**Background**

Survey and inspection crews map land, follow power lines and carry radio relays over areas with no runway. Multicopters land anywhere but stay up for less than an hour; ordinary fixed-wing aircraft need a strip. The crews need a hybrid VTOL fixed-wing UAV: an unmanned aircraft that takes off and lands vertically and cruises on a wing. It travels by van and is put together on site by two people.

**Goals**

- Take-off mass of 50 kg, with 18 kg of it free for fuel and payload together.
- Payload of up to 15 kg under the belly, or a camera of up to 4 kg inside the nose, looking down.
- Eight hours aloft with the 4 kg camera, cruising at 80 km/h.
- A dash speed of 110 km/h.
- Five minutes of hover in each flight, with ample thrust in reserve for gusts.

**Constraints**

- Volume: 40 aircraft a year. A middle-priced product for its class; cost matters, but not above reliability.
- Span 4.8 m; height under 1 m.
- Broken down for transport, no piece longer than 2 m. Assembly on site with no more than one hex key.
- Belly payloads mount on four M6 screws at 40 x 80 mm and hang up to 150 mm deep. They must not touch the ground in a landing.
- Nose cameras mount on four M4 screws at 100 x 100 mm.
- Flight loads to 3.5 g. Landing loads to 3 g, shared evenly by the feet, on rough grass.
- Use in full sun and light rain. Any fuel must be kept away from electrical equipment.

---

Axes: x forward from the leading edge at the wing root, y left, z up from the ground.

## Staying up for eight hours and landing on a spot

**1. Separate lift and cruise drives.** At 50 kg the weight is 490 N. With an assumed lift-to-drag ratio of 14 and a propeller efficiency of 0.65, cruise takes 490 / 14 x 22.2 m/s / 0.65 = 1.2 kW. Eight hours is 9.6 kWh, or 48 kg of batteries at 200 Wh/kg, so cruise must burn petrol. Hover needs quick control of thrust, which suits electric motors. Tilting rotors would save motors, but put bearings and actuators in the thrust path. I choose four fixed lift rotors and a petrol pusher.

**2. A 2.0 m² wing.** The chord tapers from 538 mm at the root joint to 285 mm before the tips. Loading is 490 / 2.0 = 245 Pa, a lift coefficient of 0.8 at 80 km/h.

**3. Rotors clear of wing and propeller.** Two booms at y = ±772 carry rotors of 368 mm radius at x = 550 and −880. The rear discs begin at x = −512, just behind the trailing edge, so no rotor blows on the wing. The 280 mm pusher blades turn between them with about 120 mm to spare. The rotors hang below the booms, so their wake is free; the price is discs only 0.3 m above the grass.

**4. Thrust with a reserve.** Hover takes 123 N a rotor; full throttle gives 220 N, or 1.8 times the weight. Torque is about 5 N m in hover and 5 x 220 / 123 = 8.9 N m at full thrust, against motors rated 5.5 and 9 N m peak. That last 1% rests on an estimate, so the rotor's torque must be measured before release, and a stronger motor chosen if it is higher. The motors drive directly, on two ball bearings each. Leaning each rotor 3° outboard adds 0.715 x sin 3° = 0.037 m of yaw lever to the 0.041 m that rotor torque gives.

## Carrying rotor loads through joints that come apart

**5. Boom tubes of 30 x 27.1 mm carbon.** A front rotor at full thrust bends the tube by 220 N x 650 mm = 143 N m at the front saddle: 161 MPa on 886 mm³. The dowel holes lie level, on the neutral axis. Four M5 bolts pass beside the tube through aluminium sleeves, so their preload crushes neither tube nor plastic.

**6. A 36 x 32 mm carbon wing joiner.** At 3.5 g each wing outboard of the root carries about 710 N at 0.9 m. Bending peaks 0.2 m further in, at the wing bearers: 710 x 1.1 = 780 N m, or 450 MPa before the wing's own weight relieves it. A 30 x 26 mm tube would see 680 MPa, too much for such a tube in compression. The chosen tube's compressive strength has to be confirmed with its maker. The joiner reaches 300 mm into each panel. A pin 165 mm behind it stops rotation, and a sprung plunger locks the pin.

**7. A carbon-lined box from root to boom.** One rotor at full thrust with its partner idle twists the wing by 220 x 0.715 = 157 N m. Plastic skins alone would give way by several degrees. Carbon cloth at 45° inside both skins, closed by a plywood rear web, holds this to about 0.4° (estimate).

**8. An inverted V tail.** Two panels join the boom ends and brace them. An H tail needs three panels. Two draw latches on each boom release the tail.

**9. One servo type for five axes.** At 110 km/h, with a hinge coefficient of 0.25, an aileron needs 572 Pa x 0.078 m² x 0.084 m x 0.25 = 0.9 N m and a ruddervator about 0.3 N m. The servos give 2 N m continuously and 3.5 N m at stall, through equal 32 mm arms. The lightly loaded throttle uses the same type.

## Shells for forty aircraft a year

**10. Formed ASA over foam, plywood and carbon tube.** Moulded carbon sandwich would be lighter, but needs hand lay-up of 22 skins in 20 moulds. The mass stays open until the buyer answers the question below. Wing skins are 0.8 mm, or 1.0 mm on the underside of the outer panels, where the aileron servos hang; the pod's are 1.5 mm. Foam lattices support the wing and tail skins.

## Petrol beside electrics

**11. The tank comes down with its hatch.** About 10 litres sit near the balance point. The tank is strapped to a nylon belly hatch that also carries filler, vent and drain. Plywood frames part its bay from the packs ahead and, up to z = 424, from the ignition behind; above that the rear frame is open, and the feed hose passes over it. A fixed tank would need its hoses undone inside the pod.

## Landing without levering on bolts

**12. Two bent 7075 bows, 6.35 mm thick.** At 3 g a foot carries 368 N. With 266 mm to the ridge on which the bow rocks, that is 98 N m on 376 mm³: 260 MPa, about half of yield. The clamp bolts pass beside the bow, so an even landing presses it on the ridges and not on the bolts.

## Making

- **Skins:** thermoformed ASA, split where each half draws off its tool, then routed.
- **Covers, seats, tips, blocks:** sintered PA12. No tools; closed shapes need a powder outlet.
- **Frames, ribs, floors:** laser-cut birch plywood; tenons locate the floors in the frames.
- **Cores and control surfaces:** routed foam and cedar.
- **Metal plates:** laser-cut aluminium, drilled where fit matters. Pins and stand-offs are turned.
- **Tank:** rotationally moulded HDPE, a hollow shape from a cheap tool.
- **Bought:** 60 cc engine, motors, rotors, controllers, servos, packs, avionics, carbon tubes, latches, plugs.

## Wiring and hoses

- Two 44.4 V, 16 Ah packs feed a contactor and a bus bar. Each pack and each wing has its own pair of leads, about 113 A in hover.
- Leads run along the pod's sides, so the packs lift straight out. Blind-mate plugs join wings, booms and tail.
- The autopilot has two 5 V feeds.
- The tank's hose and sensor lead have slack loops, so that it can be lowered.

## Assembly and service

1. Build frames, floors, wing carrier and electrics; add the power plant.
2. Close the pod halves over them; bond on the stubs and centre skin.
3. Fit the tank on its hatch, then legs, packs and top hatches.
4. On site: slide on the inner wings, bolt up the booms, slide on the outer wings, latch the tail.
5. Screwed caps and trays reach the lift motors and controllers; the rear hatch reaches ignition and throttle.

## Check against the brief

- **50 kg with 18 kg free: missed.** Dry mass may be 32 kg; I estimate about 37 kg, which leaves 13 kg. Moulded carbon sandwich cannot save the missing 5 kg, as the formed skins weigh only about 6 kg in all (estimate). Longer legs and a closed fuel bay add about 1 kg (estimate). Will the buyer accept 37 + 1 + 18 = 56 kg, with wing, lift and legs worked out anew?
- **15 kg payload: missed at 50 kg.** At 3.5 g the mount bears 515 / 4 = 129 N an insert, and its bonds are to be proved under load, but the mass is not there. This waits for the same answer.
- **4 kg nose camera: to be weighed.** With full fuel it comes to 37 + 1 + 4 + 7.4 = 49.4 kg, and 0.6 kg is too little to cover an error in the estimated 37.
- **Eight hours: to be tested.** 7.4 kg of fuel allows 0.9 kg/h; I expect about 0.7.
- **80 and 110 km/h: to be tested.** The propeller's pitch speed is 131 km/h.
- **Five minutes' hover: met by calculation.** 32 Ah x 0.8 / 225 A = 6.8 minutes. **Reserve for gusts: to be tested**; 1.8 times the weight hangs on the torque in item 4.
- **Span: met**, 4.8 m. **Height: met**, about 0.84 m, or 0.94 m on the longer legs.
- **Transport: met.** The pod, the longest piece, is 1.72 m to its spinner; rotors are turned across the booms. **Two people: to be tried**; the weight allows it, as even the whole dry aircraft is (37 + 1) / 2 = 19 kg each.
- **One hex key: met.** Eight M5 boom bolts; the rest locks by hand.
- **Payload screws: met**, both patterns.
- **150 mm payload depth: to be tested.** The mount stands at 221 mm, or 321 mm on the longer legs; the present legs give about 50 mm at 3 g.
- **3.5 g and 3 g: to be tested**, on a loaded wing and in drops.
- **Sun and rain: to be tested**; field joints are taped.
- **Fuel kept apart: missed.** Tray and frames hold back spilt petrol, but the rear frame is open at the top, where vapour could reach the ignition, the feed hose runs past the ignition, and leads cross the tank's bay. The rear frame must close up to the centre skin and out across both wing stubs, and the centre ribs must lose their open windows, which let vapour from the stubs into the wings. The feed hose past the ignition needs a sealed conduit; the leads past the tank, the backs of the wing sockets and the satellite antenna in the spine must be sealed off from the bay.
- **40 a year: not shown.** It takes simple forming tools, at 40 or 80 skins each, and one tank mould, but the hours of bonding must be worked out. **Cost: not costed.**

Still open: the aircraft must not fly empty, because it then balances about 55 mm too far aft. So four steel plates of 120 x 120 x 9 mm, 1 kg each, are supplied with long M4 screws and nuts; with no payload or a light one, up to four of them go on the camera's screws, between the nose floor and any light camera. Empty, the aircraft balances at x = −220 and loads the rear rotors (550 + 220) / (880 − 220) = 1.17 times as much as the front ones. The autopilot is set to stay in hover while this ratio is above 1.05, which means a balance 17 mm behind the rotors' middle. How far wind disturbs the ratio is to be tested. The propeller tip clears the ground by only 76 mm at rest. The legs must grow by 100 mm, to a height of 0.94 m, which lifts payload and rotors too; their heavier bows and clamps have to be worked out. A landing on one foot levers the bow against the opposite clamp, whose bolts must be sized for that too.

The model below has neither the longer legs nor the fuel bay's closing nor the steel plates. All three hold up its release, as do the measurement of the rotor's torque, the maker's word on the joiner's strength and the test of the autopilot's check; the mass is the buyer's choice.

design.py (build123d, millimetres) builds the pieces and their assembly, and ends with product, the parts list, where each made piece names the folder of its shop programs. Part 1 of 5:

FILE: design.py
"""Hybrid VTOL survey aircraft: four electric lift rotors, a petrol pusher, twin booms and an inverted-V tail.

x points forward from the wing's root leading edge, y to the left wing, z up from the floor.
"""
import math
from bisect import bisect
from collections import namedtuple
from functools import cache
from itertools import accumulate, pairwise

from build123d import *


Hull = namedtuple("Hull", "rows full lean wall step")  # rows: x, half width, keel, widest line, top
Panel = namedtuple("Panel", "nose sweep tail taper thick camber skin")  # edges at y = 0 and their slopes
Flap = namedtuple("Flap", "panel y0 x0 y1 x1 servo_y leaf travel")
Station = namedtuple("Station", "x way sill cap cap_screws tray_top")  # way: toward the wing
Core = namedtuple("Core", "panel y0 y1 flap pitch inset")  # inset: from the skin's inner face
Ears = namedtuple("Ears", "x y depth")  # of a plug: where one of the two lies, and how far behind the joint

GLUE = 0.15  # bond line
PARTING = GLUE / 2  # each half ends this far from the plane that it is bonded on
SEAM = 0.4  # gap round covers and at field joints
DRAFT = 2  # of the formed halves, degrees
PLY, PLY_HEAVY, PLY_WEB = 4, 6, 3
PRINT_WALL = 1.2
TAPE_W, TAPE_THICK, TAPE_BED = 24, 0.3, 0.1  # glass tape behind the seams of the shells

POD = Hull(((-760, 62, 316, 391, 402), (-690, 92, 286, 402, 443), (-640, 111, 267, 410, 474), (-560, 135, 245, 417, 493), (-440, 156, 229, 423, 501),
            (-210, 165, 223, 430, 506), (40, 164, 222, 429, 504), (210, 153, 222, 414, 499), (380, 131, 224, 389, 482),
            (545, 103, 247, 359, 441), (660, 72, 283, 339, 392), (725, 42, 306, 328, 359), (750, 22, 313, 324, 341),
            (758, 10, 318, 323, 331), (760, 4, 320, 323, 326)), (2.5, 4), (0.22, 0.25), 1.5, 22)
POD_END = -675
HATCH_SILL, HATCH_SLOPE = (80, 0, 469), 8.2
HATCH_ENDS, HATCH_CORNERS, HATCH_GAP = (-40, 544), ((40, 135, 4), (24, 70, 6)), 1.5  # a corner's depth, half width and fullness
REAR_HATCH, HATCH_PLAY = (-545, 190, 176, 35), 1.2  # middle, length, width, corner
HATCH_HINGES, HATCH_OPEN = (43, -449), 100
CORD_X, CORD_Y, CORD_Z, REAR_CORD = 240, 70, 385, (-570, 30, 425)  # the eyes of the hatches' stays
HINGE_LEAF, HINGE_WIDTH, HINGE_RISE = 24, 22, 3
FRONT_LATCH, REAR_LATCH = ((596, 75), (593, 65)), ((-620, 94), (-615, 82))  # where each stands, and where it points
LATCH_BASE, LATCH_REACH, LATCH_OPEN, LATCH_BOLT = (-17, 9), 25, 16, (8.8, 3.5, 6)  # the bolt: width, underside, top
KEEPER, KEEPER_X, KEEPER_STUD, KEEPER_WASHER = (9, 14), 19, 8, (7, 3.2, 0.5)
SPINE_COVER, NOSE_COVER = (-338, 108, 76), (683, 96, 88)  # middle, length, width
BELLY_COVER = (398, 672, 274, 297)  # ends, and the height of its edge at each
BELLY_SCREWS = ((412, 262), (460, 268), (538, 276), (612, 283))
TANK_HATCH = (-409, -47, 288, 268)  # the same, in the belly under the wing
TANK_HATCH_SCREWS = (*((-398 + 57 * k, 280 - 3 * k) for k in range(4)), (-55, 244))
PITOT_Z, PITOT_TIP, PITOT_D, PITOT_COLLAR = 284, 757, 6, (684, 9, 18)  # the collar: where it begins, diameter, length
HOIST_X = (-32, -207)
NOSE_FRAME, PACK_FRAME, FRONT_FRAME, REAR_FRAME, FIREWALL = 604, 382, 41, -421, 9
PACK_FLOOR, NOSE_FLOOR, REAR_FLOOR = 262, 346, 316
LONGERON_Y, LONGERON_TOP = 108, 304
SILLS = ((100, PACK_FRAME - 5), (PACK_FRAME + 5, 570))
BEARER_Y, BEARER_Z = 105, (404, 412, 440)
TENON, ROUTER_R = 30, 8
ENGINE_BEARER_Y, ENGINE_BEARER_TOP, ENGINE_TENONS, FLOOR_TONGUES = 84, 410, ((330, 356), (380, 404)), (56, 66)
POD_TAPES = ((-660, -529), (46, 183), (289, 377))  # along the keel, between frames and blocks
AIR_SLOTS, DRAIN = ((-100, 325), (-470, 350), (-570, 292)), (-536, 18)  # in the left side and belly: into the tank's bay, into and out of the rear bay
FILLER_AT, FILLER_LONG, VENT_AT = (-391, 250), 20, (-397, 24)  # in the tank's hatch, on its left side and under it
WINDOW_D, WINDOW_THICK, WINDOW_Z = 72, 2, 246  # the camera's, in the belly cover

LEG_X, LEG_TOP, LEG_THICK, LEG_BEND = (236, -476), 218, 6.35, 52  # the bends' radius is eight thicknesses: 5.8 % of strain
LEG_FLAT, LEG_SLOPE, LEG_RUN, LEG_TIP = 58, 39, 248, 24
LEG_WIDTHS, LEG_RAKE, FOOT = (56, 26), 25, (54, 26, 7)
LEG_BOLTS, LEG_POST, LEG_EARS, LEG_SLEEVE = (72, 88), 15, 66, (10, 6, 39)  # the bolts pass fore and aft of the bow
LEG_CLAMP, LEG_BACKING, LEG_PAD, LEG_PAD_FITTED, CLINCH_D = 4.76, (13, 3.04), (54, 11, 5), 4.25, 6.4
LEG_NOTCH, PAYLOAD_NOTCH, BELLY_NOTCH, BLOCK_LAP, BLOCK_WEB = 45, 32, 9, 6, 4  # the notches' half lengths and their depth

# Wing
WING_Z, INCIDENCE = 452, 3
WING = Panel(14, 0.051, -566, 0.083, 0.12, 0.025, 0.8)
SERVO_SKIN = WING._replace(skin=1.0)  # the outer lower skin, in which the aileron's servo hangs
ROOT_Y, BREAK_Y, TIP_Y = 310, 1210, 2202
CENTRE_ENDS, STUB_Y = (POD_END - 1, 44), 138
CENTRE_ROWS = ((0, 48, -688, 0.55, 0), (70, 48, -688, 0.7, 2), (89, 48, -674, 0.8, 4), (102, 48, -649, 0.85, 5), (113, 48, -621, 0.9, 6),
               (123, 48, -598, 0.95, 7), (138, 48, -577, 1, 9), (152, 40, -566, 1, 10), (176, 21, -557, 1, 8), (220, 6, -549, 1, 3),
               (270, 0.5, -543.6, 1, 0.3), (314, -2, -540, 1, 0), (360, -4.4, -536, 1, 0))  # y, leading edge, trailing edge, share of the aerofoil, swell of the blend
CENTRE_STATIONS = range(-352, 353, 11)
TIP_ROWS = ((TIP_Y, -98.3, -383.2, 0), (2240, -104, -380, 0), (2270, -116, -377, 1), (2296, -135, -374, 3),
            (2322, -159, -371, 6), (2345, -187, -371, 11), (2365, -225, -375, 18), (2380, -272, -380, 25),
            (2392, -328, -386, 32), (2400, -372, -394, 37))  # y, leading edge, trailing edge, rise
LENS_AT, LENS_R, LENS_WAY = (-112, 2270, 3), 31, 30
SPAR_X, SPAR_Z, SPAR_D, JOINER_D, JOINER_BORE, JOINER_REACH = -165, 8, 40, 36, 32, 300
TIP_SPAR_D, TIP_SPAR_LAP = JOINER_BORE - 0.2, 100
SLIDE = 0.1  # play of a ground joiner in its matched sleeve
OUTER_SPAR_END, TIP_SPAR_END, BOOM_RIB_GAP = 1655, 1930, 62
DUCT_X, DUCT_Z, PIN_X, PIN_D, PIN_REACH, PIN_RISE = -245, 9, (-330, -305), 12, 30, 16
CORE_NOSE, CORE_END = 10, 0.88  # a core begins behind the leading edge's tape and ends at this share of the chord
CELL, CELL_WALLS, CELL_R = (27, 100), (3, 4), 6.5  # the cores' largest pitch and their walls, along chord and span
LINER_THICK, LINER_END, LINED_CELL = 0.2, 0.9, 40  # carbon cloth from root to boom, to this share of the chord; the cores' pitch under it
STUB_WEB_X, STUB_TAPE = -478, (-410, -60)
INNER_DUCT, OUTER_DUCT, TAIL_DUCT = (-284, -202, 15), (-266, -202, 14), (-1561, -1545, 3)  # cable ways in the cores: x, x and depth
BOLT_X, BOLT_Y, NUT_BAR, NUT_BAR_Z = (-100, -372), 20.5, (12, 12), 443  # the booms' bolts, on both sides of the tube
PLUG = 12  # how far a printed end reaches into the skins
WING_PLUG, BOOM_PLUG, SIGNAL_PLUG, PLUG_LONG, BOOM_PLUG_Z = (60, 16), (60, 22), (18, 10), 16, 431
BOOM_PLUG_EARS, BOOM_SOCKET_EARS, TAIL_EARS, EAR_D, EAR_THICK = Ears(0, 16.5, 14), Ears(35.5, 0, 14), Ears(14.5, 0, 4), 10, 2
FLOAT, FLOAT_BUSH = 0.8, (4.4, 2.2, 3)  # a plug's play each way; its bushes: diameter, and length under and over the flange

# Booms
BOOM_Y, BOOM_Z, BOOM_TUBE_D, TAIL_TUBE_D = 772, 391, 30, 27
BOOM = Hull(((-1758, 4, 399, 404, 409), (-1754, 14, 386, 404, 423), (-1740, 24, 374, 404, 437), (-1700, 31, 366, 405, 449),
             (-1620, 33, 360, 405, 455), (-1500, 33, 358, 403, 450), (-1400, 32, 365, 403, 446), (-1300, 28, 372, 404, 442),
             (-1180, 29, 362, 400, 440), (-1060, 30, 353, 395, 436), (-985, 33, 350, 393, 435), (-930, 52, 343, 391, 438),
             (-880, 64, 338, 390, 440), (-830, 52, 340, 390, 437), (-780, 35, 342, 390, 432), (-700, 31, 339, 390, 431),
             (-640, 30, 344, 391, 432), (-560, 30, 356, 393, 434), (-300, 30, 356, 395, 440), (0, 30, 349, 395, 441), (100, 30, 355, 395, 436),
             (180, 30, 357, 394, 431), (280, 31, 339, 388, 426), (380, 32, 332, 382, 421), (450, 36, 333, 376, 417),
             (500, 55, 326, 368, 411), (550, 64, 321, 361, 401), (600, 52, 326, 356, 385), (632, 29, 338, 355, 373),
             (647, 13, 347, 355, 364), (651, 4, 352, 355, 358)), (2.8, 3.2), (0, 0), 1.3, 13)
BOOM_BREAK, TAIL_BREAK = -1050, -1380
FRONT = Station(550, -1, 336, ((492, 391), (606, 370)), ((505, 32), (591, 29)), 365)
REAR = Station(-880, 1, 356, ((-940, 416), (-820, 416)), ((-927, 25), (-833, 25)), 374)
TRAY_ENDS, TRAY_SCREWS = (96, 248), ((109, 10), (172, 6), (235, 10))  # from the motor; below the tray's edge
RECESS = (-1100, -1008, 374, 406, 22)  # x, x, z, z and the floor of the boom latches
MOTOR_TOP, MOTOR_D, MOTOR_H, MOTOR_PCD, ROTOR_PCD = 357, 96, 47, 50, 23
PLATE_THICK, BRACKET_AT, BRACKET_SCREWS, BRACKET_W, BRACKET_THICK = 7.94, (82, 124), 24, 38, 9.53
CANT, DOWEL, DOWEL_HOLE = 3, (3, 36), 3.1  # each rotor's thrust leans outboard, to help its torque in yaw; dowels set the angle on the tube
PLATE_DOWEL, TAIL_DOWEL, TAIL_DOWEL_Z = (3, 12), (5, 24), 365
BOOM_TAPES = ((-16, 484, True), (-812, -520, True), (-86, 292, False), (-358, -114, False), (-622, -386, False))  # x, x, on top
ESC_AT, ESC_SIZE, ESC_Z = 188, (84, 34, 16), 351
ROTOR_ROWS = ((12, 30, 10, 0), (40, 36, 8, 14), (75, 62, 6, 19), (110, 74, 6, 17), (170, 66, 5, 13), (240, 52, 4, 10),
              (310, 36, 3, 8), (355, 25, 2, 7), (368, 10, 1.2, 7))  # radius, chord, thickness, twist: 29 x 11 inch
ROTOR_HUB, CLAMP_THICK = 12, 3.04
ROTOR_ANGLES = (-3, -11, -3, -9)  # front left, front right, rear left, rear right

# Tail: y runs up the right panel from the boom's middle
TAIL_Z, DIHEDRAL, APEX_R = 400, 30, 130
TAIL = Panel(-1384, 0.139, -1713, 0.032, 0.11, 0, 1.0)
TAIL_ENDS = (97, 761)
TAIL_SPAR_X, TAIL_SPAR_SWEEP, TAIL_SPAR_D, TAIL_SPAR_ENDS = -1469, 5.4, 14, (24, 806)

# Control surfaces and their servos
AILERON = Flap(WING, 1273, -367, TIP_Y, -308, 1575, 11, 20)
RUDDERVATOR = Flap(TAIL, TAIL_ENDS[0], -1642, TAIL_ENDS[1], -1642, 385, 7.5, 25)
FLAP_GAP, FLAP_BEVEL, FLAP_EDGE = 2, 38, 2
HINGE_SINK, KNUCKLE_R, LEAF_THICK = 3.4, 1.8, 0.8
SERVO = (40, 20, 37)  # standard servo case, holes 48 x 10, 25-tooth spline
SERVO_HOLES, SERVO_LUG = ((-14, -5), (-14, 5), (34, -5), (34, 5)), 15
ARM, ARM_THICK, ROD, EYE, BALL_D = 32, 3, 80, 5, 4.6
SERVO_COVER = (-26, 46, -62, 34)  # from the output shaft: along the chord, along the hinge
HORN_FOOT, HORN_SLOT = 32, (28, 4.8, 7)  # the slot for a horn's tongue: length, width, depth

# Engine
ENGINE_AT, ENGINE_BOLTS = (-694, 0, 356), (92, 72)
ISOLATOR, ISOLATOR_FITTED, ISOLATOR_D, CORE_D, SPIGOT_D, SHIELD = 5, 4.25, 16, 12, 9, 0.46
SHIELD_GAP, SHIELD_RIM, SHIELD_SCREWS, CAN_SETBACK = 5, 2, ((26, 430), (-26, 430), (66, 339), (-66, 339)), 7
CYLINDER_X, PLUG_SEAT, EXHAUST_X, EXHAUST_Y, EXHAUST_TOP, PORT_Z = -48, 112, -10, 63, 183, 38
HUB_X, PROP_HUB, PROP_PCD, PROP_ANGLE, SPINNER = -168, 24, 29, 15, (96, 82)
PROP_ROWS = ((14, 38, 22, 0), (45, 38, 16, 28), (90, 46, 10, 26), (150, 50, 8, 18), (210, 42, 6, 13), (260, 28, 4, 10),
             (280, 10, 2, 10))  # 22 x 10 inch
THROTTLE_AT, THROTTLE_TRAVEL = (-24, 24, -66), 37.5

# Fuel and electrics, all. The tank holds 10 litres, and comes down with its hatch
TANK, TANK_X, TANK_BOTTOM, TANK_R, TANK_WALL, TANK_DRAFT = (330, 200, 182), -223, 241, 34, 3, 1
NECK_X, NECK, SUMP, BOSS_R = -40, (46, 10), (44, 12), 6  # diameters and heights
SWELL = 1.03  # how much polyethylene grows in petrol
STRAP_W, STRAP_THICK, TANK_STRAPS, PACK_STRAPS = 20, 1.5, (-80, 80), (-50, 50)
HANGER_X, CLIP_X, CLIP_Z = (-190, -60), (170, 320), 366  # where leads are held: beside the tank, and beside the packs
PACK, PACK_X = (190, 80, 125), 276
BOARD, BOARD_Z, BOARD_HOLES = (120, 64, 1.6), 440, ((-56, -28), (0, -28), (56, -28), (-56, 28), (0, 28), (56, 28))
BUS_AT, BUS_BAR, BUS_PITCH, BUS_FIXING, BUS_RISE = (112, 60), (110, 20, 3.04), 22, 50, 12
LUG_THICK, LUG_REACH, LUG_HIGH, CONTACTOR_POLES = 2.3, 11, 16, (32, 22)
BUS_TAP, FUSE_TAP, CONTACTOR_INPUT = 42, (28, -14), (-30, 0)  # where the thin leads leave the bar and the contactor
TERMINAL_ROOF, TERMINAL_SKIRT, TERMINAL_POSTS = 45, 11, (28, 36)  # the terminals' cover, from the contactor's foot
BOARD_PLUGS = {"supply": (-48, 6), "left wing": (26, 22), "right wing": (-26, 22), "autopilot": (0, -14), "throttle": (51, 10), "ignition": (52, -4), "ignition switch": (53, -15),
               "lift switch": (42, -25), "contactor": (-42, -25), "nose payload": (24, -25), "belly payload": (-24, -25), "fuel level": (-52, -13)}
Unit = namedtuple("Unit", "x y floor size")
CONTACTOR, AUTOPILOT, RADIO = Unit(112, 0, PACK_FLOOR, (70, 46, 26)), Unit(460, 0, NOSE_FLOOR, (90, 56, 26)), Unit(552, 0, NOSE_FLOOR, (44, 60, 18))
FUSE, POWER_MODULE = Unit(112, -46, PACK_FLOOR, (40, 24, 18)), Unit(112, -82, PACK_FLOOR, (50, 28, 14))
IGNITION, REGULATOR = Unit(-520, 52, REAR_FLOOR, (70, 44, 26)), Unit(-520, -52, REAR_FLOOR, (96, 50, 34))
INSERT_D, THROTTLE_SCREWS = 5, ((-582, 10), (-558, 10))
SWITCHES, PANEL_HOLE = ((578, 320), (550, 320)), 12.5  # lift and ignition: in the left side of the nose, reached from ahead between the rotors
CAMERA_AT, CAMERA_HOLES = 480, (100, 100)  # to 4 kg in the nose
NOSE_SOCKET, BELLY_SOCKET, SOCKET_LONG = (406, 76), (62, -28), 14  # power and data for the payloads
PAYLOAD_AT, PAYLOAD_BOLTS = FRONT_FRAME - PLY_HEAVY / 2 - GLUE - BLOCK_LAP - PAYLOAD_NOTCH, (40, 80)  # to 15 kg under the belly, near the balance point
PILOT_D, COVER_SCREW, M3_CLEAR, M4_CLEAR, M5_CLEAR, M6_CLEAR = 2.3, 9.5, 3.4, 4.5, 5.5, 6.6

WING_PLANE = Plane((0, 0, WING_Z), x_dir=Vector(1, 0, 0).rotate(Axis.Y, -INCIDENCE), z_dir=Vector(0, 0, 1).rotate(Axis.Y, -INCIDENCE))
TAIL_PLANE = Plane((0, -BOOM_Y, TAIL_Z), x_dir=(1, 0, 0), z_dir=Vector(0, 0, 1).rotate(Axis.X, DIHEDRAL))
HATCH_PLANE = Plane(HATCH_SILL, x_dir=Vector(1, 0, 0).rotate(Axis.Y, HATCH_SLOPE), z_dir=Vector(0, 0, 1).rotate(Axis.Y, HATCH_SLOPE))
MIN_Z = (Align.CENTER, Align.CENTER, Align.MIN)
MAX_Z = (Align.CENTER, Align.CENTER, Align.MAX)


# ---------------------------------------------------------------- plain shapes and curves

def tan(degrees):
    return math.tan(math.radians(degrees))


def box(x0, x1, y0, y1, z0, z1):
    return Solid.make_box(abs(x1 - x0), abs(y1 - y0), abs(z1 - z0), Plane((min(x0, x1), min(y0, y1), min(z0, z1))))


def rod(d, start, way, length):
    return Solid.make_cylinder(d / 2, length, Plane(start, z_dir=way))


def lines(*points):
    return [Edge.make_line(a, b) for a, b in zip(points, points[1:])]


def spline(points):
    return Edge.make_spline([Vector(p) for p in points], parameters=list(range(len(points))))


def figure(points, r=0):
    """A flat figure through corner points, rounded by r."""
    face = Face(Wire.make_polygon(points))
    return face.fillet_2d(r, face.vertices()) if r else face


def slab(x0, x1, y0, y1, r=0):
    return figure([(x0, y0), (x1, y0), (x1, y1), (x0, y1)], r)


def bolt_grid(size):
    return [(i * size[0] / 2, j * size[1] / 2) for i in (1, -1) for j in (1, -1)]


def oval(x, length, width):
    return Face(Wire([Edge.make_ellipse(length / 2, width / 2, Plane((x, 0, 0)))]))


def across(face, half=250):
    """A figure in x and z, drawn through along y."""
    return Solid.extrude(Plane.XZ.offset(-half) * face, (0, -2 * half, 0))


def upright(face, z0, z1):
    return Solid.extrude(Pos(0, 0, z0) * face, (0, 0, z1 - z0))


def crossing(function, inside, outside):
    """Where a function that is positive at inside passes zero."""
    for _ in range(32):
        middle = (inside + outside) / 2
        inside, outside = (middle, outside) if function(middle) > 0 else (inside, middle)
    return inside


@cache
def faired(rows, count=900):
    """Rows at even steps, on curves that pass through the given ones and never overshoot them."""
    steps = [math.hypot(b[0] - a[0], max(abs(v - u) for u, v in zip(a[1:], b[1:]))) for a, b in zip(rows, rows[1:])]
    rates = [[(v - u) / h for u, v in zip(a, b)] for a, b, h in zip(rows, rows[1:], steps)]
    slopes = [rates[0], *([2 * p * q / (p + q) if p * q > 0 else 0 for p, q in zip(a, b)] for a, b in zip(rates, rates[1:])), rates[-1]]
    run, out = [0, *accumulate(steps)], []
    for i in range(count):
        s = i * run[-1] / (count - 1)
        k = min(bisect(run, s), len(steps)) - 1
        t, h = (s - run[k]) / steps[k], steps[k]
        out.append(tuple((1 + 2 * t) * (1 - t) ** 2 * a + t * (1 - t) ** 2 * h * p + t * t * (3 - 2 * t) * b + t * t * (t - 1) * h * q
                         for a, b, p, q in zip(rows[k], rows[k + 1], slopes[k], slopes[k + 1])))
    return out


def row_at(rows, x):
    """The row at x, and the slope of each of its sizes."""
    fine = faired(rows)
    k = min(max(bisect(fine, (x,)), 1), len(fine) - 1)
    slopes = [(v - u) / (fine[k][0] - fine[k - 1][0]) for u, v in zip(fine[k - 1], fine[k])]
    return [u + s * (x - fine[k - 1][0]) for u, s in zip(fine[k - 1], slopes)], slopes


def landing(body, start, way):
    """The tangent plane where a line first meets a body."""
    point, normal = min(body.find_intersection_points(Axis(start, way)), key=lambda hit: (hit[0] - Vector(start)).length)
    normal = -normal if normal.dot(Vector(way)) > 0 else normal
    return Plane(point, x_dir=Vector(1, 0, 0) - normal * normal.X, z_dir=normal)


def other_side(plane, flat=False):
    """The same place on the other side of the aircraft, for a mirrored or symmetric piece; a flat one is turned over."""
    origin, x_dir, z_dir = (Vector(v.X, -v.Y, v.Z) for v in (plane.origin, plane.x_dir, plane.z_dir))
    return Plane(origin, x_dir=x_dir, z_dir=-z_dir if flat else z_dir)


def mirrored(part):
    with BuildPart() as image:
        add(part.mirror(Plane.XZ))
    return image.part


# ---------------------------------------------------------------- pod and boom bodies

def sunk(shape, x, depth, shift=False):
    """The section at x of the surface that lies depth under a hull's outside; shift moves it along x too, as at a tip."""
    (_, w, keel, mid, top), (_, dw, dkeel, _, dtop) = row_at(shape.rows, x)
    dx = depth * dw / math.hypot(1, dw) * shift
    side = math.hypot(1, dw, 0.4 * bool(shape.lean[0]))
    return (x + dx, w - depth * side + dw * dx, keel + depth * math.hypot(1, dkeel) + dkeel * dx, mid, top - depth * math.hypot(1, dtop) + dtop * dx)


def flank(shape, row, upper, t):
    """y and z of a section's outline: t runs from 0 at the widest line to 1 at the top or keel."""
    _, w, keel, mid, top = row
    power, lean, high = shape.full[not upper], shape.lean[not upper], (top if upper else keel) - mid
    rise = math.sin(t * math.pi / 2) ** (2 / power)
    y = w * (1 - lean * rise) * math.cos(t * math.pi / 2) ** (2 / power) if t < 1 else 0
    return y, mid + (high - math.copysign(y * tan(DRAFT), high)) * rise


def quarter(shape, row, upper, place):
    fine = [flank(shape, row, upper, (1 - math.cos(k * math.pi / 160)) / 2) for k in range(161)]
    run, point = [0, *accumulate(math.dist(a, b) for a, b in pairwise(fine))], lambda i: place(*fine[i])
    spots = [(bisect(run, s := run[-1] * k / 10) - 1, s) for k in range(1, 10)]
    points = [point(0), *(point(i) + (point(i + 1) - point(i)) * ((s - run[i]) / (run[i + 1] - run[i])) for i, s in spots), point(-1)]
    ways = [way.normalized() * (run[-1] / 10) for way in (point(1) - point(0), point(-1) - point(-2))]
    return Edge.make_spline(points, ways, parameters=list(range(11)), scale=False)


def hull_section(shape, row, past):
    top, keel = (quarter(shape, row, upper, lambda y, z: Vector(row[0], y, z)) for upper in (True, False))
    if past is None:
        return Wire([top, top.mirror(Plane.XZ), keel.mirror(Plane.XZ), keel])
    skirt = [top @ 1 + Vector(0, -past, 0.04 * past), keel @ 1 + Vector(0, -past, -0.04 * past)] if past else []
    return Wire([top, *lines(top @ 1, *skirt, keel @ 1), keel])


def long_loft(sections):
    """One solid through many sections along x, lofted in lengths of forty at most."""
    count = math.ceil(len(sections) / 40)
    ends = [round((len(sections) - 1) * k / count) for k in range(count + 1)]
    lengths = [Solid.make_loft(sections[a:b + 1]) for a, b in zip(ends, ends[1:])]
    sides = [face for length in lengths for face in length.faces() if face.bounding_box(optimal=False).size.X > 1]
    return lengths[0] if count == 1 else Solid(Shell([Face(sections[0]), *sides, Face(sections[-1])])).fix()


@cache
def hull(shape, x0, x1, depth=0, past=None):
    """The body from x0 to x1, depth under the outside. With past: only its left half, which runs that far over the middle."""
    fine = [r[0] for r in faired(shape.rows)]
    first, last = max(bisect(fine, x0 - 2.5 * shape.step) - 1, 0), bisect(fine, x1 + 2.5 * shape.step) - 1
    count = max(round((fine[last] - fine[first]) / shape.step), 5) + 3
    stations = [fine[round(first + (last - first) * k / count)] for k in range(count + 1)]
    body = long_loft([hull_section(shape, sunk(shape, x, depth, min(x - fine[0], fine[-1] - x) < 12), past) for x in stations])
    return (body & box(x0 - 5 * (x0 == fine[0]), x1 + 5 * (x1 > fine[-1] - 0.01), -300, 300, 100, 600)).solid()


def half_width(shape, x, z, depth=0):
    row = sunk(shape, x, depth)
    return flank(shape, row, z > row[3], crossing(lambda t: abs(z - row[3]) - abs(flank(shape, row, z > row[3], t)[1] - row[3]), 0, 1))[0]


def keel_height(shape, x):
    return row_at(shape.rows, x)[0][2]


def top_height(shape, x, y, depth=0):
    row = sunk(shape, x, depth)
    return flank(shape, row, True, crossing(lambda t: flank(shape, row, True, t)[0] - abs(y), 0, 1))[1]


def seam_tape(shape, x0, x1, upper=False):
    """Laid in epoxy in one half of a shell, it laps the seam and locates the other half."""
    def face(x, depth):
        row = sunk(shape, x, shape.wall + depth)
        left = [Vector(x, *flank(shape, row, upper, crossing(lambda t: flank(shape, row, upper, t)[0] - y, 0, 1))) for y in (TAPE_W / 2, TAPE_W / 4, 0)]
        return [*left, *(Vector(x, -p.Y, p.Z) for p in left[1::-1])]

    count = round((x1 - x0) / shape.step) + 2
    return Solid.make_loft([Wire.make_polygon(face(x, TAPE_BED) + face(x, TAPE_BED + TAPE_THICK)[::-1]) for x in (x0 + (x1 - x0) * k / count for k in range(count + 1))])


# ---------------------------------------------------------------- aerofoils

def edges_at(panel, y):
    return panel.nose - panel.sweep * y, panel.tail + panel.taper * y


def ordinate(panel, u, side):
    """Height over chord of a NACA four-digit section at the fraction u of its chord."""
    half = 5 * panel.thick * (0.2969 * u ** 0.5 - 0.126 * u - 0.3516 * u ** 2 + 0.2843 * u ** 3 - 0.1036 * u ** 4)
    return side * half + panel.camber * (1 - ((u - 0.4) / (0.4 if u < 0.4 else 0.6)) ** 2)


def inside_z(panel, x, y, side):
    """Height of a skin's inner face."""
    front, rear = edges_at(panel, y)
    return ordinate(panel, (front - x) / (front - rear), side) * (front - rear)


def surface(panel, y, side, out=0, end=1, edges=None, rise=0):
    """Points from the leading edge back, out from the skin's inner face."""
    front, rear = edges or edges_at(panel, y)
    spot = lambda u: Vector(front - u * (front - rear), y, rise + ordinate(panel, u, side) * (front - rear))
    points = [spot(0) + Vector(out, 0, 0)]
    for k in range(1, 21):
        u = end * (1 - math.cos(k * math.pi / 22)) / (1 - math.cos(20 * math.pi / 22))
        way = (spot(u + 1e-5) - spot(u - 1e-5)).normalized()
        points.append(spot(u) + Vector(way.Z, 0, -way.X) * (out * side))
    return points


def aerofoil(panel, y, out, end=1, edges=None, rise=0):
    upper, lower = (surface(panel, y, side, out, end, edges, rise) for side in (1, -1))
    return Wire([spline(upper[:0:-1] + lower), *lines(lower[-1], upper[-1])])


@cache
def panel_body(panel, y0, y1, out, end=1):
    return Solid.make_loft([aerofoil(panel, y, out, end) for y in (y0, y1)], True)


def skin_section(panel, y, side):
    outer, inner = ([Vector(p.X, y, side * max(side * p.Z, PARTING)) for p in surface(panel, y, side, out)] for out in (panel.skin, 0))
    edge = [outer[-1], *(inner[-1] + Vector(PARTING - panel.skin, 0, 0).rotate(Axis.Y, side * angle) for angle in (40, 0))]
    return Wire([spline(outer), Edge.make_three_point_arc(*edge), *lines(edge[-1], inner[-1]), spline(inner), *lines(inner[0], outer[0])])


def skin(panel, y0, y1, side):
    return Solid.make_loft([skin_section(panel, y, side) for y in (y0, y1)], True)


@cache
def nose_tape(panel, y0, y1):
    """Laid in epoxy inside the leading edge, it laps both skins."""
    def tape_section(y):
        front, rear = edges_at(panel, y)
        outer, inner = ([*surface(panel, y, 1, -depth, end)[:0:-5], *surface(panel, y, -1, -depth, end)[::5]] for depth in (TAPE_BED, TAPE_BED + TAPE_THICK) for end in [(CORE_NOSE - 2) / (front - rear)])
        return Wire([spline(outer), *lines(outer[-1], inner[-1]), spline(inner), *lines(inner[0], outer[0])])

    return Solid.make_loft([tape_section(y0), tape_section(y1)], True)


def pod_rise(x, y):
    """How far the pod's inner face stands above the wing's chord plane, at x and y on that plane."""
    rise = 0
    for _ in range(3):
        spot = WING_PLANE.from_local_coords((x, y, rise))
        rise += (top_height(POD, spot.X, y, POD.wall) - spot.Z) * math.cos(math.radians(INCIDENCE))
    return rise


def centre_edges(y):
    return row_at(CENTRE_ROWS, y)[0][1:3]


@cache
def centre_point(u, y, side):
    """The inner face of the centre section: the aerofoil, and on top the pod's back blended into it."""
    (_, _, _, share, swell), _ = row_at(CENTRE_ROWS, abs(y))
    (front, rear), (nose, tail) = centre_edges(abs(y)), edges_at(WING, abs(y))
    x, wing = front - u * (front - rear), side * ordinate(WING, u, side) * (nose - tail)
    if side < 0:
        return Vector(x, y, 0.3 - 0.6 * u - wing)
    back = max(pod_rise(x, y), 0)
    high = (back ** 3 + (max(wing, 0) * share) ** 3) ** (1 / 3) + swell * math.sin(math.pi * u) ** 2
    return Vector(x, y, high + 0.3 * u - 0.3 * (1 - u) * (back == 0))


def centre_height(x, y, side=1):
    front, rear = centre_edges(abs(y))
    return centre_point(min(max((front - x) / (front - rear), 0), 1), y, side).Z


def centre_section(y, side, out, first, drop):
    points = []
    for k in range(first, 31):
        u = (1 - math.cos(k * math.pi / 34)) / (1 - math.cos(30 * math.pi / 34))
        near = min(u, 0.99)
        along = centre_point(near + 2e-3 * bool(k) + 1e-6, y, side) - centre_point(max(near - 2e-3, 0), y, side)
        normal = (centre_point(near, y + 2, side) - centre_point(near, y - 2, side)).cross(along).normalized() * side
        points.append(centre_point(u, y, side) + normal * out)
    edge = centre_point(1, y, side)
    outward = Vector(-1, math.copysign(row_at(CENTRE_ROWS, abs(y))[1][2], y), 0).normalized()
    corners = [edge + outward * out * f + Vector(0, 0, side * out * h) for f, h in ((0.95, 0.55), (1.15, -0.55))] if out > 0 and not first else []
    heel = (corners or points)[-1]
    corners += [Vector(heel.X - 0.05 * drop, heel.Y, -side * drop), Vector(points[0].X + 0.05 * drop, points[0].Y, -side * drop)]
    if first or abs(y) > ROOT_Y + 30 or side < 0 and y < STUB_Y - 12:
        points, corners = ([Vector(p.X, y, p.Z) for p in run] for run in (points, corners))
    return Wire([spline(points), *lines(points[-1], *corners, points[0])])


@cache
def centre_body(side, out, drop):
    """The top of the centre section, or the underside of its left stub, out from the inner face and closed at drop past the chord plane."""
    return Solid.make_loft([centre_section(y, side, out, 0, drop) for y in (CENTRE_STATIONS if side > 0 else range(STUB_Y - 18, 349, 6))])


@cache
def spine_body(depth):
    """The middle of the centre section's top, depth under the outside."""
    return Solid.make_loft([centre_section(y, 1, POD.wall - depth, 4, 6) for y in range(-126, 127, 7)])


# ---------------------------------------------------------------- covers and their seats

def cover(body, wall, window, screws, extra=(), holes=()):
    """The part of a shell inside a window, with a flat land for each screw. body(depth) is the shell's surface at a depth."""
    with BuildPart() as lid:
        add(body(0))
        add(window, mode=Mode.INTERSECT)
        add(body(wall), mode=Mode.SUBTRACT)
        add([*(rod(7, s.from_local_coords((0, 0, -0.7)), s.z_dir, 1) for s in screws), *extra])
        add([*(rod(3.3, s.from_local_coords((0, 0, -4)), s.z_dir, 6) for s in screws), *holes], mode=Mode.SUBTRACT)
    return lid.part


def seat(body, wall, rim, window, screws):
    """A frame that is bonded behind an opening and carries its cover's screws."""
    with BuildPart() as frame:
        add(body(wall + GLUE))
        add(rim, mode=Mode.INTERSECT)
        add(body(wall + GLUE + 2), mode=Mode.SUBTRACT)
        add(window, mode=Mode.SUBTRACT)
        add([rod(7.5, s.from_local_coords((0, 0, -wall - 1.3)), -s.z_dir, COVER_SCREW - wall - 1) for s in screws])
        add([rod(PILOT_D, s.origin, -s.z_dir, COVER_SCREW + 1) for s in screws], mode=Mode.SUBTRACT)
    return frame.part


# ---------------------------------------------------------------- pod

def hatch_end(y, front):
    """Where the front hatch's plan ends, on its own plane."""
    depth, half, full = HATCH_CORNERS[front]
    return HATCH_ENDS[front] + (1 - 2 * front) * depth * (abs(y) / half) ** full


def hatch_edge(front):
    """One end of the front hatch as seen from the side, from the spine down to the sill, with its gap."""
    spot = lambda y, z: HATCH_PLANE.from_local_coords((hatch_end(y, front), y, z))
    rise = lambda y: crossing(lambda z: top_height(POD, spot(y, z).X, y, POD.wall) - spot(y, z).Z, -20, 80)
    widest = crossing(rise, 0, 1.05 * HATCH_CORNERS[front][1])
    ys = [widest * f for f in (0, 0.4, 0.6, 0.7, 0.79, 0.86, 0.92, 0.97, 1)]
    points = [HATCH_PLANE.from_local_coords((hatch_end(y + 3, front) + (2 * front - 1) * HATCH_GAP, 0, rise(y) - HATCH_GAP * (y / widest) ** 2)) for y in ys]
    return [(p.X, p.Z) for p in points]


def on_wing(x, z):
    spot = WING_PLANE.from_local_coords((x, 0, z))
    return spot.X, spot.Z


@cache
def pod_top_cut():
    """All that the centre section and the front hatch take from the pod's sides."""
    def notch(x):
        y = max(half_width(POD, *on_wing(x, -8), POD.wall) - 2, STUB_Y)
        return on_wing(x, min(centre_height(x, y, -1), 0) - POD.wall - GLUE)

    stub = [notch(x) for x in (-556, -500, -430, -360, -290, -220, -150, -100, -55, -20, 5, 22, 34)]
    rear, front, edge = hatch_edge(0), hatch_edge(1), CENTRE_ENDS[1] + GLUE
    horn = next(k for k, p in enumerate(rear) if p[0] > edge + 2)
    return figure([(-720, 560), on_wing(-720, -PARTING), on_wing(-575, -PARTING), *stub, on_wing(edge, -8), on_wing(edge, rear[horn][1] - WING_Z),
                   *rear[horn:], *front[::-1], (front[0][0] + 10, 560)])


def belly_opening(sizes, grow=0):
    x0, x1, z0, z1 = sizes
    return figure([(x0 - grow, 200), (x1 + grow, 200), (x1 + grow, z1 + grow), (x0 - grow, z0 + grow)], 10)


def belly_notch(x, half, grow=0):
    ends = (x - half - grow, x + half + grow)
    return figure([*((end, 200) for end in ends), *((end, keel_height(POD, end) + BELLY_NOTCH + grow) for end in ends[::-1])], ROUTER_R + grow)


def nose_opening():
    x, length, width = NOSE_COVER
    edge = [(x + dx, top_height(POD, x + dx, y)) for dx, y in ((-length / 2 + 7, 0), (-length / 4, width / 3), (0, width / 2 - 8), (length / 4, width / 3 - 3), (length / 2 - 7, 0))]
    return Face(figure([(edge[0][0], 420), *edge, (edge[-1][0], 420)]).outer_wire().offset_2d(-ROUTER_R).offset_2d(ROUTER_R))


def pod_openings():
    return [*(belly_notch(x, LEG_NOTCH) for x in LEG_X), belly_notch(PAYLOAD_AT, PAYLOAD_NOTCH), belly_opening(TANK_HATCH), pod_top_cut(), belly_opening(BELLY_COVER), nose_opening()]


@cache
def pod_shell():
    tip = POD.rows[-1][0]
    with BuildPart() as shell:
        add(hull(POD, POD_END, tip, 0, 0))
        split(bisect_by=Plane.XZ.offset(-PARTING), keep=Keep.BOTTOM)
        add(hull(POD, POD_END - 5, tip, POD.wall, 2), mode=Mode.SUBTRACT)
        for opening in pod_openings():
            add(across(opening), mode=Mode.SUBTRACT)
    return shell.part


@cache
def in_side(x, z):
    """The tangent plane on the outside of the pod's left side."""
    return landing(hull(POD, x - 40, x + 40), (x, 250, z), (0, -1, 0))


@cache
def in_belly(x, y):
    return landing(hull(POD, x - 40, x + 40), (x, y, 150), (0, 0, 1))


def pod_holes(left):
    """Place and diameter: for the switches and the drain on the left, for the payload's socket on the right."""
    if not left:
        return [(in_belly(*BELLY_SOCKET), PANEL_HOLE)]
    return [*((in_side(*place), PANEL_HOLE) for place in SWITCHES), (in_belly(*DRAIN), 6.2)]


def air_slots():
    return [slab(x - 25, x + 25, z - 7.5, z + 7.5, 7) for x, z in AIR_SLOTS]


def pod_half(left):
    with BuildPart() as shell:
        add(pod_shell() if left else pod_shell().mirror(Plane.XZ))
        add([rod(d, place.from_local_coords((0, 0, 3)), -place.z_dir, 9) for place, d in pod_holes(left)], mode=Mode.SUBTRACT)
        if left:
            add([across(slot) for slot in air_slots()], mode=Mode.SUBTRACT)
    return shell.part


def make_pod_left():
    return pod_half(True)


def make_pod_right():
    return pod_half(False)


def hatch_plan():
    rear, front = ([(hatch_end(y, end), y) for y in (half * 1.15 * k / 8 for k in range(-8, 9))] for end, (_, half, _) in enumerate(HATCH_CORNERS))
    return Face(Wire([spline(rear), *lines(rear[-1], (300, 170), front[-1]), spline(front), *lines(front[0], (300, -170), rear[0])]))


def hatch_body(depth):
    return HATCH_PLANE.to_local_coords(hull(POD, 20 - depth, 650 + depth, depth))


def keeper_holes():
    """In the front hatch's own coordinates."""
    return [Plane(HATCH_PLANE.location.inverse() * place) for place in pair(keeper_place(True).location)]


def make_front_hatch():
    with BuildPart() as hatch:
        add(hatch_body(0))
        add(upright(hatch_plan(), 0, 90), mode=Mode.INTERSECT)
        add(hatch_body(POD.wall), mode=Mode.SUBTRACT)
        add([rod(M3_CLEAR, place.offset(2).origin, -place.z_dir, 6) for place in keeper_holes()], mode=Mode.SUBTRACT)
    return hatch.part


@cache
def sill(x0, x1):
    """A lip behind the gap along the front hatch, to turn the rain."""
    with BuildPart() as lip:
        add(hull(POD, x0, x1, POD.wall + GLUE))
        add(box(-100, 700, 0, 200, -11, 7).moved(HATCH_PLANE.location), mode=Mode.INTERSECT)
        add(hull(POD, x0 - 5, x1 + 5, POD.wall + GLUE + PRINT_WALL), mode=Mode.SUBTRACT)
    return lip.part


def make_aft_sill_left():
    return sill(*SILLS[0])


def make_fore_sill_left():
    return sill(*SILLS[1])


def make_aft_sill_right():
    return mirrored(make_aft_sill_left())


def make_fore_sill_right():
    return mirrored(make_fore_sill_left())


def rear_hatch_plan(grow=0):
    x, length, width, r = REAR_HATCH
    return slab(x - length / 2 - grow, x + length / 2 + grow, -width / 2 - grow, width / 2 + grow, r + grow)


def spine_cover_plan(grow=0):
    x, length, width = SPINE_COVER
    return oval(x, length + 2 * grow, width + 2 * grow)


def hoist_holes():
    return [Face(Wire.make_circle(5, Plane((x, 0, 0)))) for x in HOIST_X]


def make_centre_skin():
    with BuildPart() as shell:
        add(centre_body(1, POD.wall, 5))
        add(box(*CENTRE_ENDS, -ROOT_Y, ROOT_Y, PARTING, 120), mode=Mode.INTERSECT)
        add(centre_body(1, 0, 8), mode=Mode.SUBTRACT)
        add([upright(face, 5, 120) for face in (rear_hatch_plan(), spine_cover_plan(), *hoist_holes())], mode=Mode.SUBTRACT)
    return shell.part


def lock_spot(k):
    """x, y and the height of the wing pin, where the index plunger of the root joint (0) or the outer joint (1) goes in."""
    y = (ROOT_Y, BREAK_Y)[k] - PIN_REACH + 10
    return PIN_X[k], y, round(inside_z(WING, PIN_X[k], y, -1) + PIN_RISE)


@cache
def make_stub_skin_left():
    with BuildPart() as shell:
        add(centre_body(-1, POD.wall, 5))
        add(box(*CENTRE_ENDS, STUB_Y, ROOT_Y, -60, -PARTING), mode=Mode.INTERSECT)
        add(centre_body(-1, 0, 8), mode=Mode.SUBTRACT)
        add(rod(PANEL_HOLE, lock_spot(0)[:2], (0, 0, -1), 40), mode=Mode.SUBTRACT)
    return shell.part


def make_stub_skin_right():
    return mirrored(make_stub_skin_left())


def stub_tape():
    """Laid in epoxy in the corner between the pod's side and the stub's underside, whose rim is bonded to it."""
    def corner(x, depth):
        under = lambda y: centre_height(x, y, -1) - POD.wall - depth
        wall = lambda z: half_width(POD, *on_wing(x, z), POD.wall + depth)
        y = wall(under(wall(under(STUB_Y))))
        return [Vector(x, y - TAPE_W / 2, under(y - TAPE_W / 2)), Vector(x, y, under(y)), Vector(x, wall(under(y) - TAPE_W / 2), under(y) - TAPE_W / 2)]

    return Solid.make_loft([Wire.make_polygon(corner(x, TAPE_BED) + corner(x, TAPE_BED + TAPE_THICK)[::-1]) for x in range(STUB_TAPE[0], STUB_TAPE[1] + 1, 25)])


def make_rear_hatch():
    with BuildPart() as hatch:
        add(spine_body(0))
        add(upright(rear_hatch_plan(-HATCH_PLAY), 5, 120), mode=Mode.INTERSECT)
        add(spine_body(POD.wall), mode=Mode.SUBTRACT)
    return hatch.part


def make_rear_hatch_seat():
    return seat(spine_body, POD.wall, upright(rear_hatch_plan(8), 5, 120), upright(rear_hatch_plan(-8), 0, 120), [])


@cache
def spine_screws():
    return [landing(spine_body(0), (SPINE_COVER[0] + dx, y, 150), (0, 0, -1)) for dx in (-30, 30) for y in (-18, 18)]


def make_spine_cover():
    return cover(spine_body, POD.wall, upright(spine_cover_plan(-SEAM), 5, 120), spine_screws())


def antenna_shelf(plane, body, length):
    """A box that hangs from a seat and carries a patch antenna 14 under the cover."""
    return (box(-length / 2, length / 2, -15, 15, -16, 0).moved(plane.location) & body).cut(box(-length / 2 + 2, length / 2 - 2, -16, 16, -14, 1).moved(plane.location))


def spine_middle():
    return landing(spine_body(0), (SPINE_COVER[0], 0.01, 150), (0, 0, -1))


def make_spine_seat():
    with BuildPart() as frame:
        add(seat(spine_body, POD.wall, upright(spine_cover_plan(8), 5, 120), upright(slab(SPINE_COVER[0] - 22, SPINE_COVER[0] + 22, -26, 26, 6), 0, 120), spine_screws()))
        add(antenna_shelf(spine_middle(), spine_body(POD.wall + 1), 50))
    return frame.part


def nose_body(depth):
    return hull(POD, 620, 745, depth)


@cache
def nose_screws():
    return [landing(nose_body(-1.2), (NOSE_COVER[0] + dx, y, 500), (0, 0, -1)) for dx in (-22, 22) for y in (-19, 19)]


def nose_middle():
    crest = landing(nose_body(0), (NOSE_COVER[0], 0.01, 500), (0, 0, -1))
    return Plane((crest.origin.X, 0, crest.origin.Z), x_dir=(crest.x_dir.X, 0, crest.x_dir.Z), z_dir=(-crest.x_dir.Z, 0, crest.x_dir.X))


def make_nose_cover():
    """It laps over the edge of its opening."""
    return cover(lambda depth: nose_body(depth - 1.2), 1.1, upright(oval(*NOSE_COVER), 340, 430), nose_screws())


def make_nose_seat():
    x, length, width = NOSE_COVER
    window = box(-16, 16, -18, 18, -14, 9).moved(nose_middle().location)
    with BuildPart() as frame:
        add(seat(lambda depth: nose_body(depth - 1.2), POD.wall + 1.2, upright(oval(x, length + 12, width + 6), 338, 430), window, nose_screws()))
        add(antenna_shelf(nose_middle(), nose_body(POD.wall + 1), 35))
        add([sleeve(5.5, PILOT_D, 3, MAX_Z).moved(screw.offset(-1.25).location) for screw in nose_screws()])
    return frame.part


def belly_body(depth):
    return hull(POD, BELLY_COVER[0] - 20, BELLY_COVER[1] + 20, depth)


@cache
def belly_screws():
    return [landing(belly_body(0), (x, side * 200, z), (0, -side, 0)) for x, z in BELLY_SCREWS for side in (1, -1)]


def make_belly_cover():
    root = BELLY_COVER[1] - 34
    boss = rod(12, (root, 0, PITOT_Z), (1, 0, 0), 44) & box(root, root + 32, -7, 7, 270, 300).fuse(box(root, root + 45, -7, 7, 270, PITOT_Z + 1.5))
    frame = rod(WINDOW_D + 4, (CAMERA_AT, 0, WINDOW_Z + WINDOW_THICK), (0, 0, -1), 30) & belly_body(0.6)
    holes = [rod(PITOT_D + 0.2, (root - 12, 0, PITOT_Z), (1, 0, 0), 70), rod(WINDOW_D - 5, (CAMERA_AT, 0, 200), (0, 0, 1), 60), rod(WINDOW_D + 0.4, (CAMERA_AT, 0, WINDOW_Z - 0.1), (0, 0, 1), 9)]
    return cover(belly_body, POD.wall, across(belly_opening(BELLY_COVER, -SEAM)), belly_screws(), [boss, frame], holes)


def make_belly_seat():
    x0, x1, z0, z1 = BELLY_COVER
    window = figure([(x0 + 6, 200), (x1 - 56, 200), (x1 - 56, z1 - 25), (x0 + 6, z0 - 20)], 6)
    with BuildPart() as frame:
        add(seat(belly_body, POD.wall, across(belly_opening(BELLY_COVER, 8)), across(window), belly_screws()))
        add(box(x1 - 60, x1 + 2, -12, 12, 260, 300), mode=Mode.SUBTRACT)
    return frame.part


CRADLE_DECK, TANK_LAND = 2, 5


def tank_bay(depth):
    return hull(POD, TANK_HATCH[0] - 20, TANK_HATCH[1] + 20, depth)


@cache
def tank_hatch_screws():
    return [landing(tank_bay(0), (x, side * 200, z), (0, -side, 0)) for x, z in TANK_HATCH_SCREWS for side in (1, -1)]

def make_tank_hatch():
    """A petrol-proof tray with a dam at each end, a drain and air slots. It carries the tank on two cradles, the filler and the vent.
    A cup round the tank's sump holds it in the middle, so that both its ends are free to swell."""
    (x0, x1, _, _), wide, half = TANK_HATCH, SWELL * TANK[1] / 2, STRAP_W / 2 + 1
    rear, front = x0 + TANK_LAND + 1.5, x1 - TANK_LAND - 1.5
    with BuildPart() as ribs:
        for dx in TANK_STRAPS:
            x = TANK_X + dx
            add(box(x - half - 2, x + half + 2, -wide, wide, 200, TANK_BOTTOM + TANK_R - 8))
            add(box(x - half, x + half, -wide, wide, 200, 300), mode=Mode.SUBTRACT)
            add(box(x - half, x + half, -wide / 2, wide / 2, TANK_BOTTOM - CRADLE_DECK, TANK_BOTTOM))  # the strap passes under this deck, and is stuck there so that it stays threaded
        extrude(Plane.YZ.offset(x0) * slab(-wide, wide, TANK_BOTTOM, 400, TANK_R), x1 - x0, (1, 0, 0), mode=Mode.SUBTRACT)
        add(Pos(TANK_X, 0, 200) * sleeve(SUMP[0] + 7, SUMP[0] + 2, TANK_BOTTOM - 202))
        add(box(x0, x1, -5, 5, 200, TANK_BOTTOM - SUMP[1] - 1), mode=Mode.SUBTRACT)  # the way to the drain
        add([box(x - 0.75, x + 0.75, -wide, wide, 200, keel_height(POD, x) + 11) for x in (rear, front)])
        add(tank_bay(0.6), mode=Mode.INTERSECT)
    drain = (front - 5, 0, keel_height(POD, front) + 1)
    slots = [Pos(0, wide) * across(slab(TANK_X + dx - 25, TANK_X + dx + 25, 246, 252, 2.5), 20) for dx in (-30, 30)]
    holes = [rod(d, place.offset(3).origin, -place.z_dir, 7) for place, d in ((in_side(*FILLER_AT), PANEL_HOLE), (in_belly(*VENT_AT), 6.2))]
    return cover(tank_bay, POD.wall, across(belly_opening(TANK_HATCH, -SEAM)), tank_hatch_screws(), [*ribs.solids(), rod(9, drain, (0, 0, -1), 8)],
                 [*slots, *holes, rod(6, Vector(drain) + Vector(0, 0, 2), (0, 0, -1), 11)])


def make_tank_seat():
    """The swollen tank passes through it with its straps."""
    (x0, x1, _, _), wide = TANK_HATCH, math.ceil(SWELL * TANK[1] / 2 + STRAP_THICK) + 1
    window = slab(x0 + TANK_LAND, x1 - TANK_LAND, -wide, wide)
    window = window.fillet_2d(TANK_R + 2, window.vertices().group_by(Axis.X)[-1])
    return seat(tank_bay, POD.wall, across(belly_opening(TANK_HATCH, 8)), upright(window, 200, 320), tank_hatch_screws())


# ---------------------------------------------------------------- hinge lines and servo bays

@cache
def hinge_plane(flap):
    """y along the hinge, x forward; the hinge lies just under the upper skin."""
    a, b = (Vector(x, y, inside_z(flap.panel, x, y, 1) + flap.panel.skin - HINGE_SINK) for x, y in ((flap.x0, flap.y0), (flap.x1, flap.y1)))
    forward = (b - a).cross(Vector(0, 0, 1)).normalized()
    return Plane(a, x_dir=forward, z_dir=forward.cross(b - a))


def hinge_x(flap, y):
    return flap.x0 + (flap.x1 - flap.x0) * (y - flap.y0) / (flap.y1 - flap.y0)


def flap_bay(flap, ahead):
    """What a skin gives up behind the hinge."""
    y0, y1 = flap.y0 - (20 if flap is RUDDERVATOR else 0), flap.y1 + 20
    rear = edges_at(flap.panel, y0)[1] - 20
    return figure([(hinge_x(flap, y0) + ahead, y0), (hinge_x(flap, y1) + ahead, y1), (rear, y1), (rear, y0)], 2.5)


@cache
def servo_shaft(flap):
    """Where the servo's arm turns, on the hinge's plane: one pushrod's length from the hinge."""
    plane, y = hinge_plane(flap), flap.servo_y - flap.y0
    floor = max(inside_z(flap.panel, p.X, p.Y, -1) - p.Z for p in (plane.from_local_coords((ROD + dx, y + dy, 0)) for dx in (-19, 38) for dy in (-42, 0)))
    z = round(floor + SERVO[1] / 2 + 0.6)
    return Vector(math.sqrt(ROD ** 2 - z ** 2), y, z)


def servo_plane(flap):
    return Plane(hinge_plane(flap).location * Location(servo_shaft(flap)))


def servo_opening(flap, grow=0, sides=0):
    x0, x1, y0, y1 = SERVO_COVER
    corners = [servo_plane(flap).from_local_coords((x, y, 0)) for x, y in ((x0 - grow, y0 - grow - sides), (x1 + grow, y0 - grow - sides), (x1 + grow, y1 + grow + sides), (x0 - grow, y1 + grow + sides))]
    return figure([(p.X, p.Y) for p in corners], 6 + grow / 2)


# ---------------------------------------------------------------- wing and tail skins

INNER_SPAN, OUTER_SPAN = (ROOT_Y + SEAM, BREAK_Y), (BREAK_Y + SEAM, TIP_Y)


def in_wing(x, z):
    """A point of the side view, in the wing's coordinates."""
    spot = WING_PLANE.to_local_coords(Vector(x, 0, z))
    return spot.X, spot.Z


def inner_lower_openings():
    """For the boom's plug and socket, the sleeves of its bolts and the index plunger."""
    plug = in_wing(DUCT_X, BOOM_PLUG_Z - 7)[0]
    holes = [*((in_wing(x, BOOM_PLUG_Z - 5)[0], BOOM_Y + side * BOLT_Y, 9) for x in BOLT_X for side in (1, -1)), (*lock_spot(1)[:2], PANEL_HOLE)]
    reach = BOOM_SOCKET_EARS.x + EAR_D / 2 + 2
    return [slab(plug - reach, plug + reach, BOOM_Y - BOOM_PLUG[1] / 2 - 2, BOOM_Y + BOOM_PLUG[1] / 2 + 2, 3),
            *(Face(Wire.make_circle(d / 2, Plane((x, y, 0)))) for x, y, d in holes)]


def flap_openings(flap, side):
    return [flap_bay(flap, 0)] if side > 0 else [flap_bay(flap, KNUCKLE_R), servo_opening(flap)]


@cache
def panel_skin(panel, span, side, flap=None):
    openings = flap_openings(flap, side) if flap else inner_lower_openings() if side < 0 else []
    with BuildPart() as sheet:
        add(skin(panel, *span, side))
        for opening in openings:
            add(upright(opening, -60, 60), mode=Mode.SUBTRACT)
    return sheet.part


def make_inner_upper_skin_left():
    return panel_skin(WING, INNER_SPAN, 1)


def make_inner_lower_skin_left():
    return panel_skin(WING, INNER_SPAN, -1)


def make_outer_upper_skin_left():
    return panel_skin(WING, OUTER_SPAN, 1, AILERON)


def make_outer_lower_skin_left():
    return panel_skin(SERVO_SKIN, OUTER_SPAN, -1, AILERON)


def make_tail_upper_skin_right():
    return panel_skin(TAIL, TAIL_ENDS, 1, RUDDERVATOR)


def make_tail_lower_skin_right():
    return panel_skin(TAIL, TAIL_ENDS, -1, RUDDERVATOR)


def make_inner_upper_skin_right():
    return mirrored(make_inner_upper_skin_left())


def make_inner_lower_skin_right():
    return mirrored(make_inner_lower_skin_left())


def make_outer_upper_skin_right():
    return mirrored(make_outer_upper_skin_left())


def make_outer_lower_skin_right():
    return mirrored(make_outer_lower_skin_left())


def make_tail_upper_skin_left():
    return mirrored(make_tail_upper_skin_right())


def make_tail_lower_skin_left():
    return mirrored(make_tail_lower_skin_right())


LINED = TAPE_BED + LINER_THICK  # how far a liner's face lies inside the skin's
LINER_SPAN = (INNER_SPAN[0], BOOM_Y + (BOOM_RIB_GAP + PLY_HEAVY) / 2)


@cache
def liner(side):
    """Carbon cloth at 45 degrees, laid in epoxy inside a skin. With the nose tape and the rear web, two of these make a torsion box from the root to the boom."""
    def liner_section(y):
        outer, inner = (surface(WING, y, side, -depth, LINER_END)[2:] for depth in (TAPE_BED, LINED))
        return Wire([spline(outer), *lines(outer[-1], inner[-1]), spline(inner), *lines(inner[0], outer[0])])

    with BuildPart() as cloth:
        add(Solid.make_loft([liner_section(y) for y in LINER_SPAN], True))
        if side < 0:
            add([upright(opening, -60, 60) for opening in inner_lower_openings()[:-1]], mode=Mode.SUBTRACT)
    return cloth.part


def plug_room(flap, y, way):
    """The opening through a spigot, for leads and to let the powder out."""
    return panel_body(flap.panel, *sorted((y - way * 3, y + way * (PLUG + 1))), -GLUE - PRINT_WALL, 0.8) & box(hinge_x(flap, y) + 8, 100, y - 20, y + 20, -60, 60)


def end_plug(flap, y, way):
    """The end wall of a printed tip, root or apex, and the spigot on it that the skins are bonded to."""
    panel, far = flap.panel, y + way * PLUG
    wall = panel_body(panel, *sorted((y - way * GLUE * 2, y - way * 2)), panel.skin - 0.3, 0.99)
    spigot = panel_body(panel, *sorted((y - way, far)), -GLUE, 0.85) & box(hinge_x(flap, max(y, far)) + KNUCKLE_R + PLY_WEB + 0.5, 100, y - 20, y + 20, -60, 60)
    return wall.fuse(spigot)


@cache
def tip_body(depth=0):
    sections = []
    for y, front, rear, rise in faired(TIP_ROWS, 19)[:12 if depth else 19]:
        sweep = math.hypot(1, row_at(TIP_ROWS, y)[1][1])
        y = y + GLUE if y == TIP_Y and not depth else y + 1 if y == TIP_Y else y
        sections.append(aerofoil(WING, y, WING.skin - depth, 0.93 if depth else 1, (front - depth * (sweep - 1), rear), rise))
    return Solid.make_loft(sections)


LAMP = Plane(Vector(LENS_AT) + Vector(2 - LENS_R, 0, 0).rotate(Axis.Z, LENS_WAY), z_dir=Vector(1, 0, 0).rotate(Axis.Z, LENS_WAY), x_dir=(0, 0, 1))


def lens_pocket(grow):
    return rod(2 * (LENS_R + grow), Vector(LENS_AT) - Vector(0, 0, 40), (0, 0, 1), 80)


@cache
def make_wing_tip_left():
    with BuildPart() as tip:
        add(tip_body())
        add(tip_body(PRINT_WALL + 0.1).cut(lens_pocket(2)), mode=Mode.SUBTRACT)
        add(lens_pocket(0), mode=Mode.SUBTRACT)
        add(end_plug(AILERON, TIP_Y, -1))
        add(plug_room(AILERON, TIP_Y, -1), mode=Mode.SUBTRACT)
        add(rod(8, LAMP.origin, -LAMP.z_dir, 3))
        add(rod(4, LAMP.origin, -LAMP.z_dir, 8), mode=Mode.SUBTRACT)
    return tip.part


def make_wing_tip_right():
    return mirrored(make_wing_tip_left())


@cache
def make_lens_left():
    with BuildPart() as lens:
        add(tip_body())
        add(lens_pocket(-GLUE), mode=Mode.INTERSECT)
        add([rod(8.6, LAMP.origin + LAMP.z_dir * 0.3, -LAMP.z_dir, 4), rod(6.1, LAMP.origin, LAMP.z_dir, 1.2), rod(5.2, LAMP.origin, LAMP.z_dir, 9)], mode=Mode.SUBTRACT)
    return lens.part


def make_lens_right():
    return mirrored(make_lens_left())


# ---------------------------------------------------------------- booms

def cap_opening(station, grow=0):
    (x0, z0), (x1, z1) = station.cap
    return figure([(x0 - grow, z0 - grow), (x1 + grow, z1 - grow), (x1 + grow, 470), (x0 - grow, 470)], 8)


def tray_opening(station, grow=0, lower=0):
    x0, x1 = sorted(station.x + station.way * d for d in TRAY_ENDS)
    return slab(x0 - grow, x1 + grow, 300, station.tray_top + grow - lower, 10)
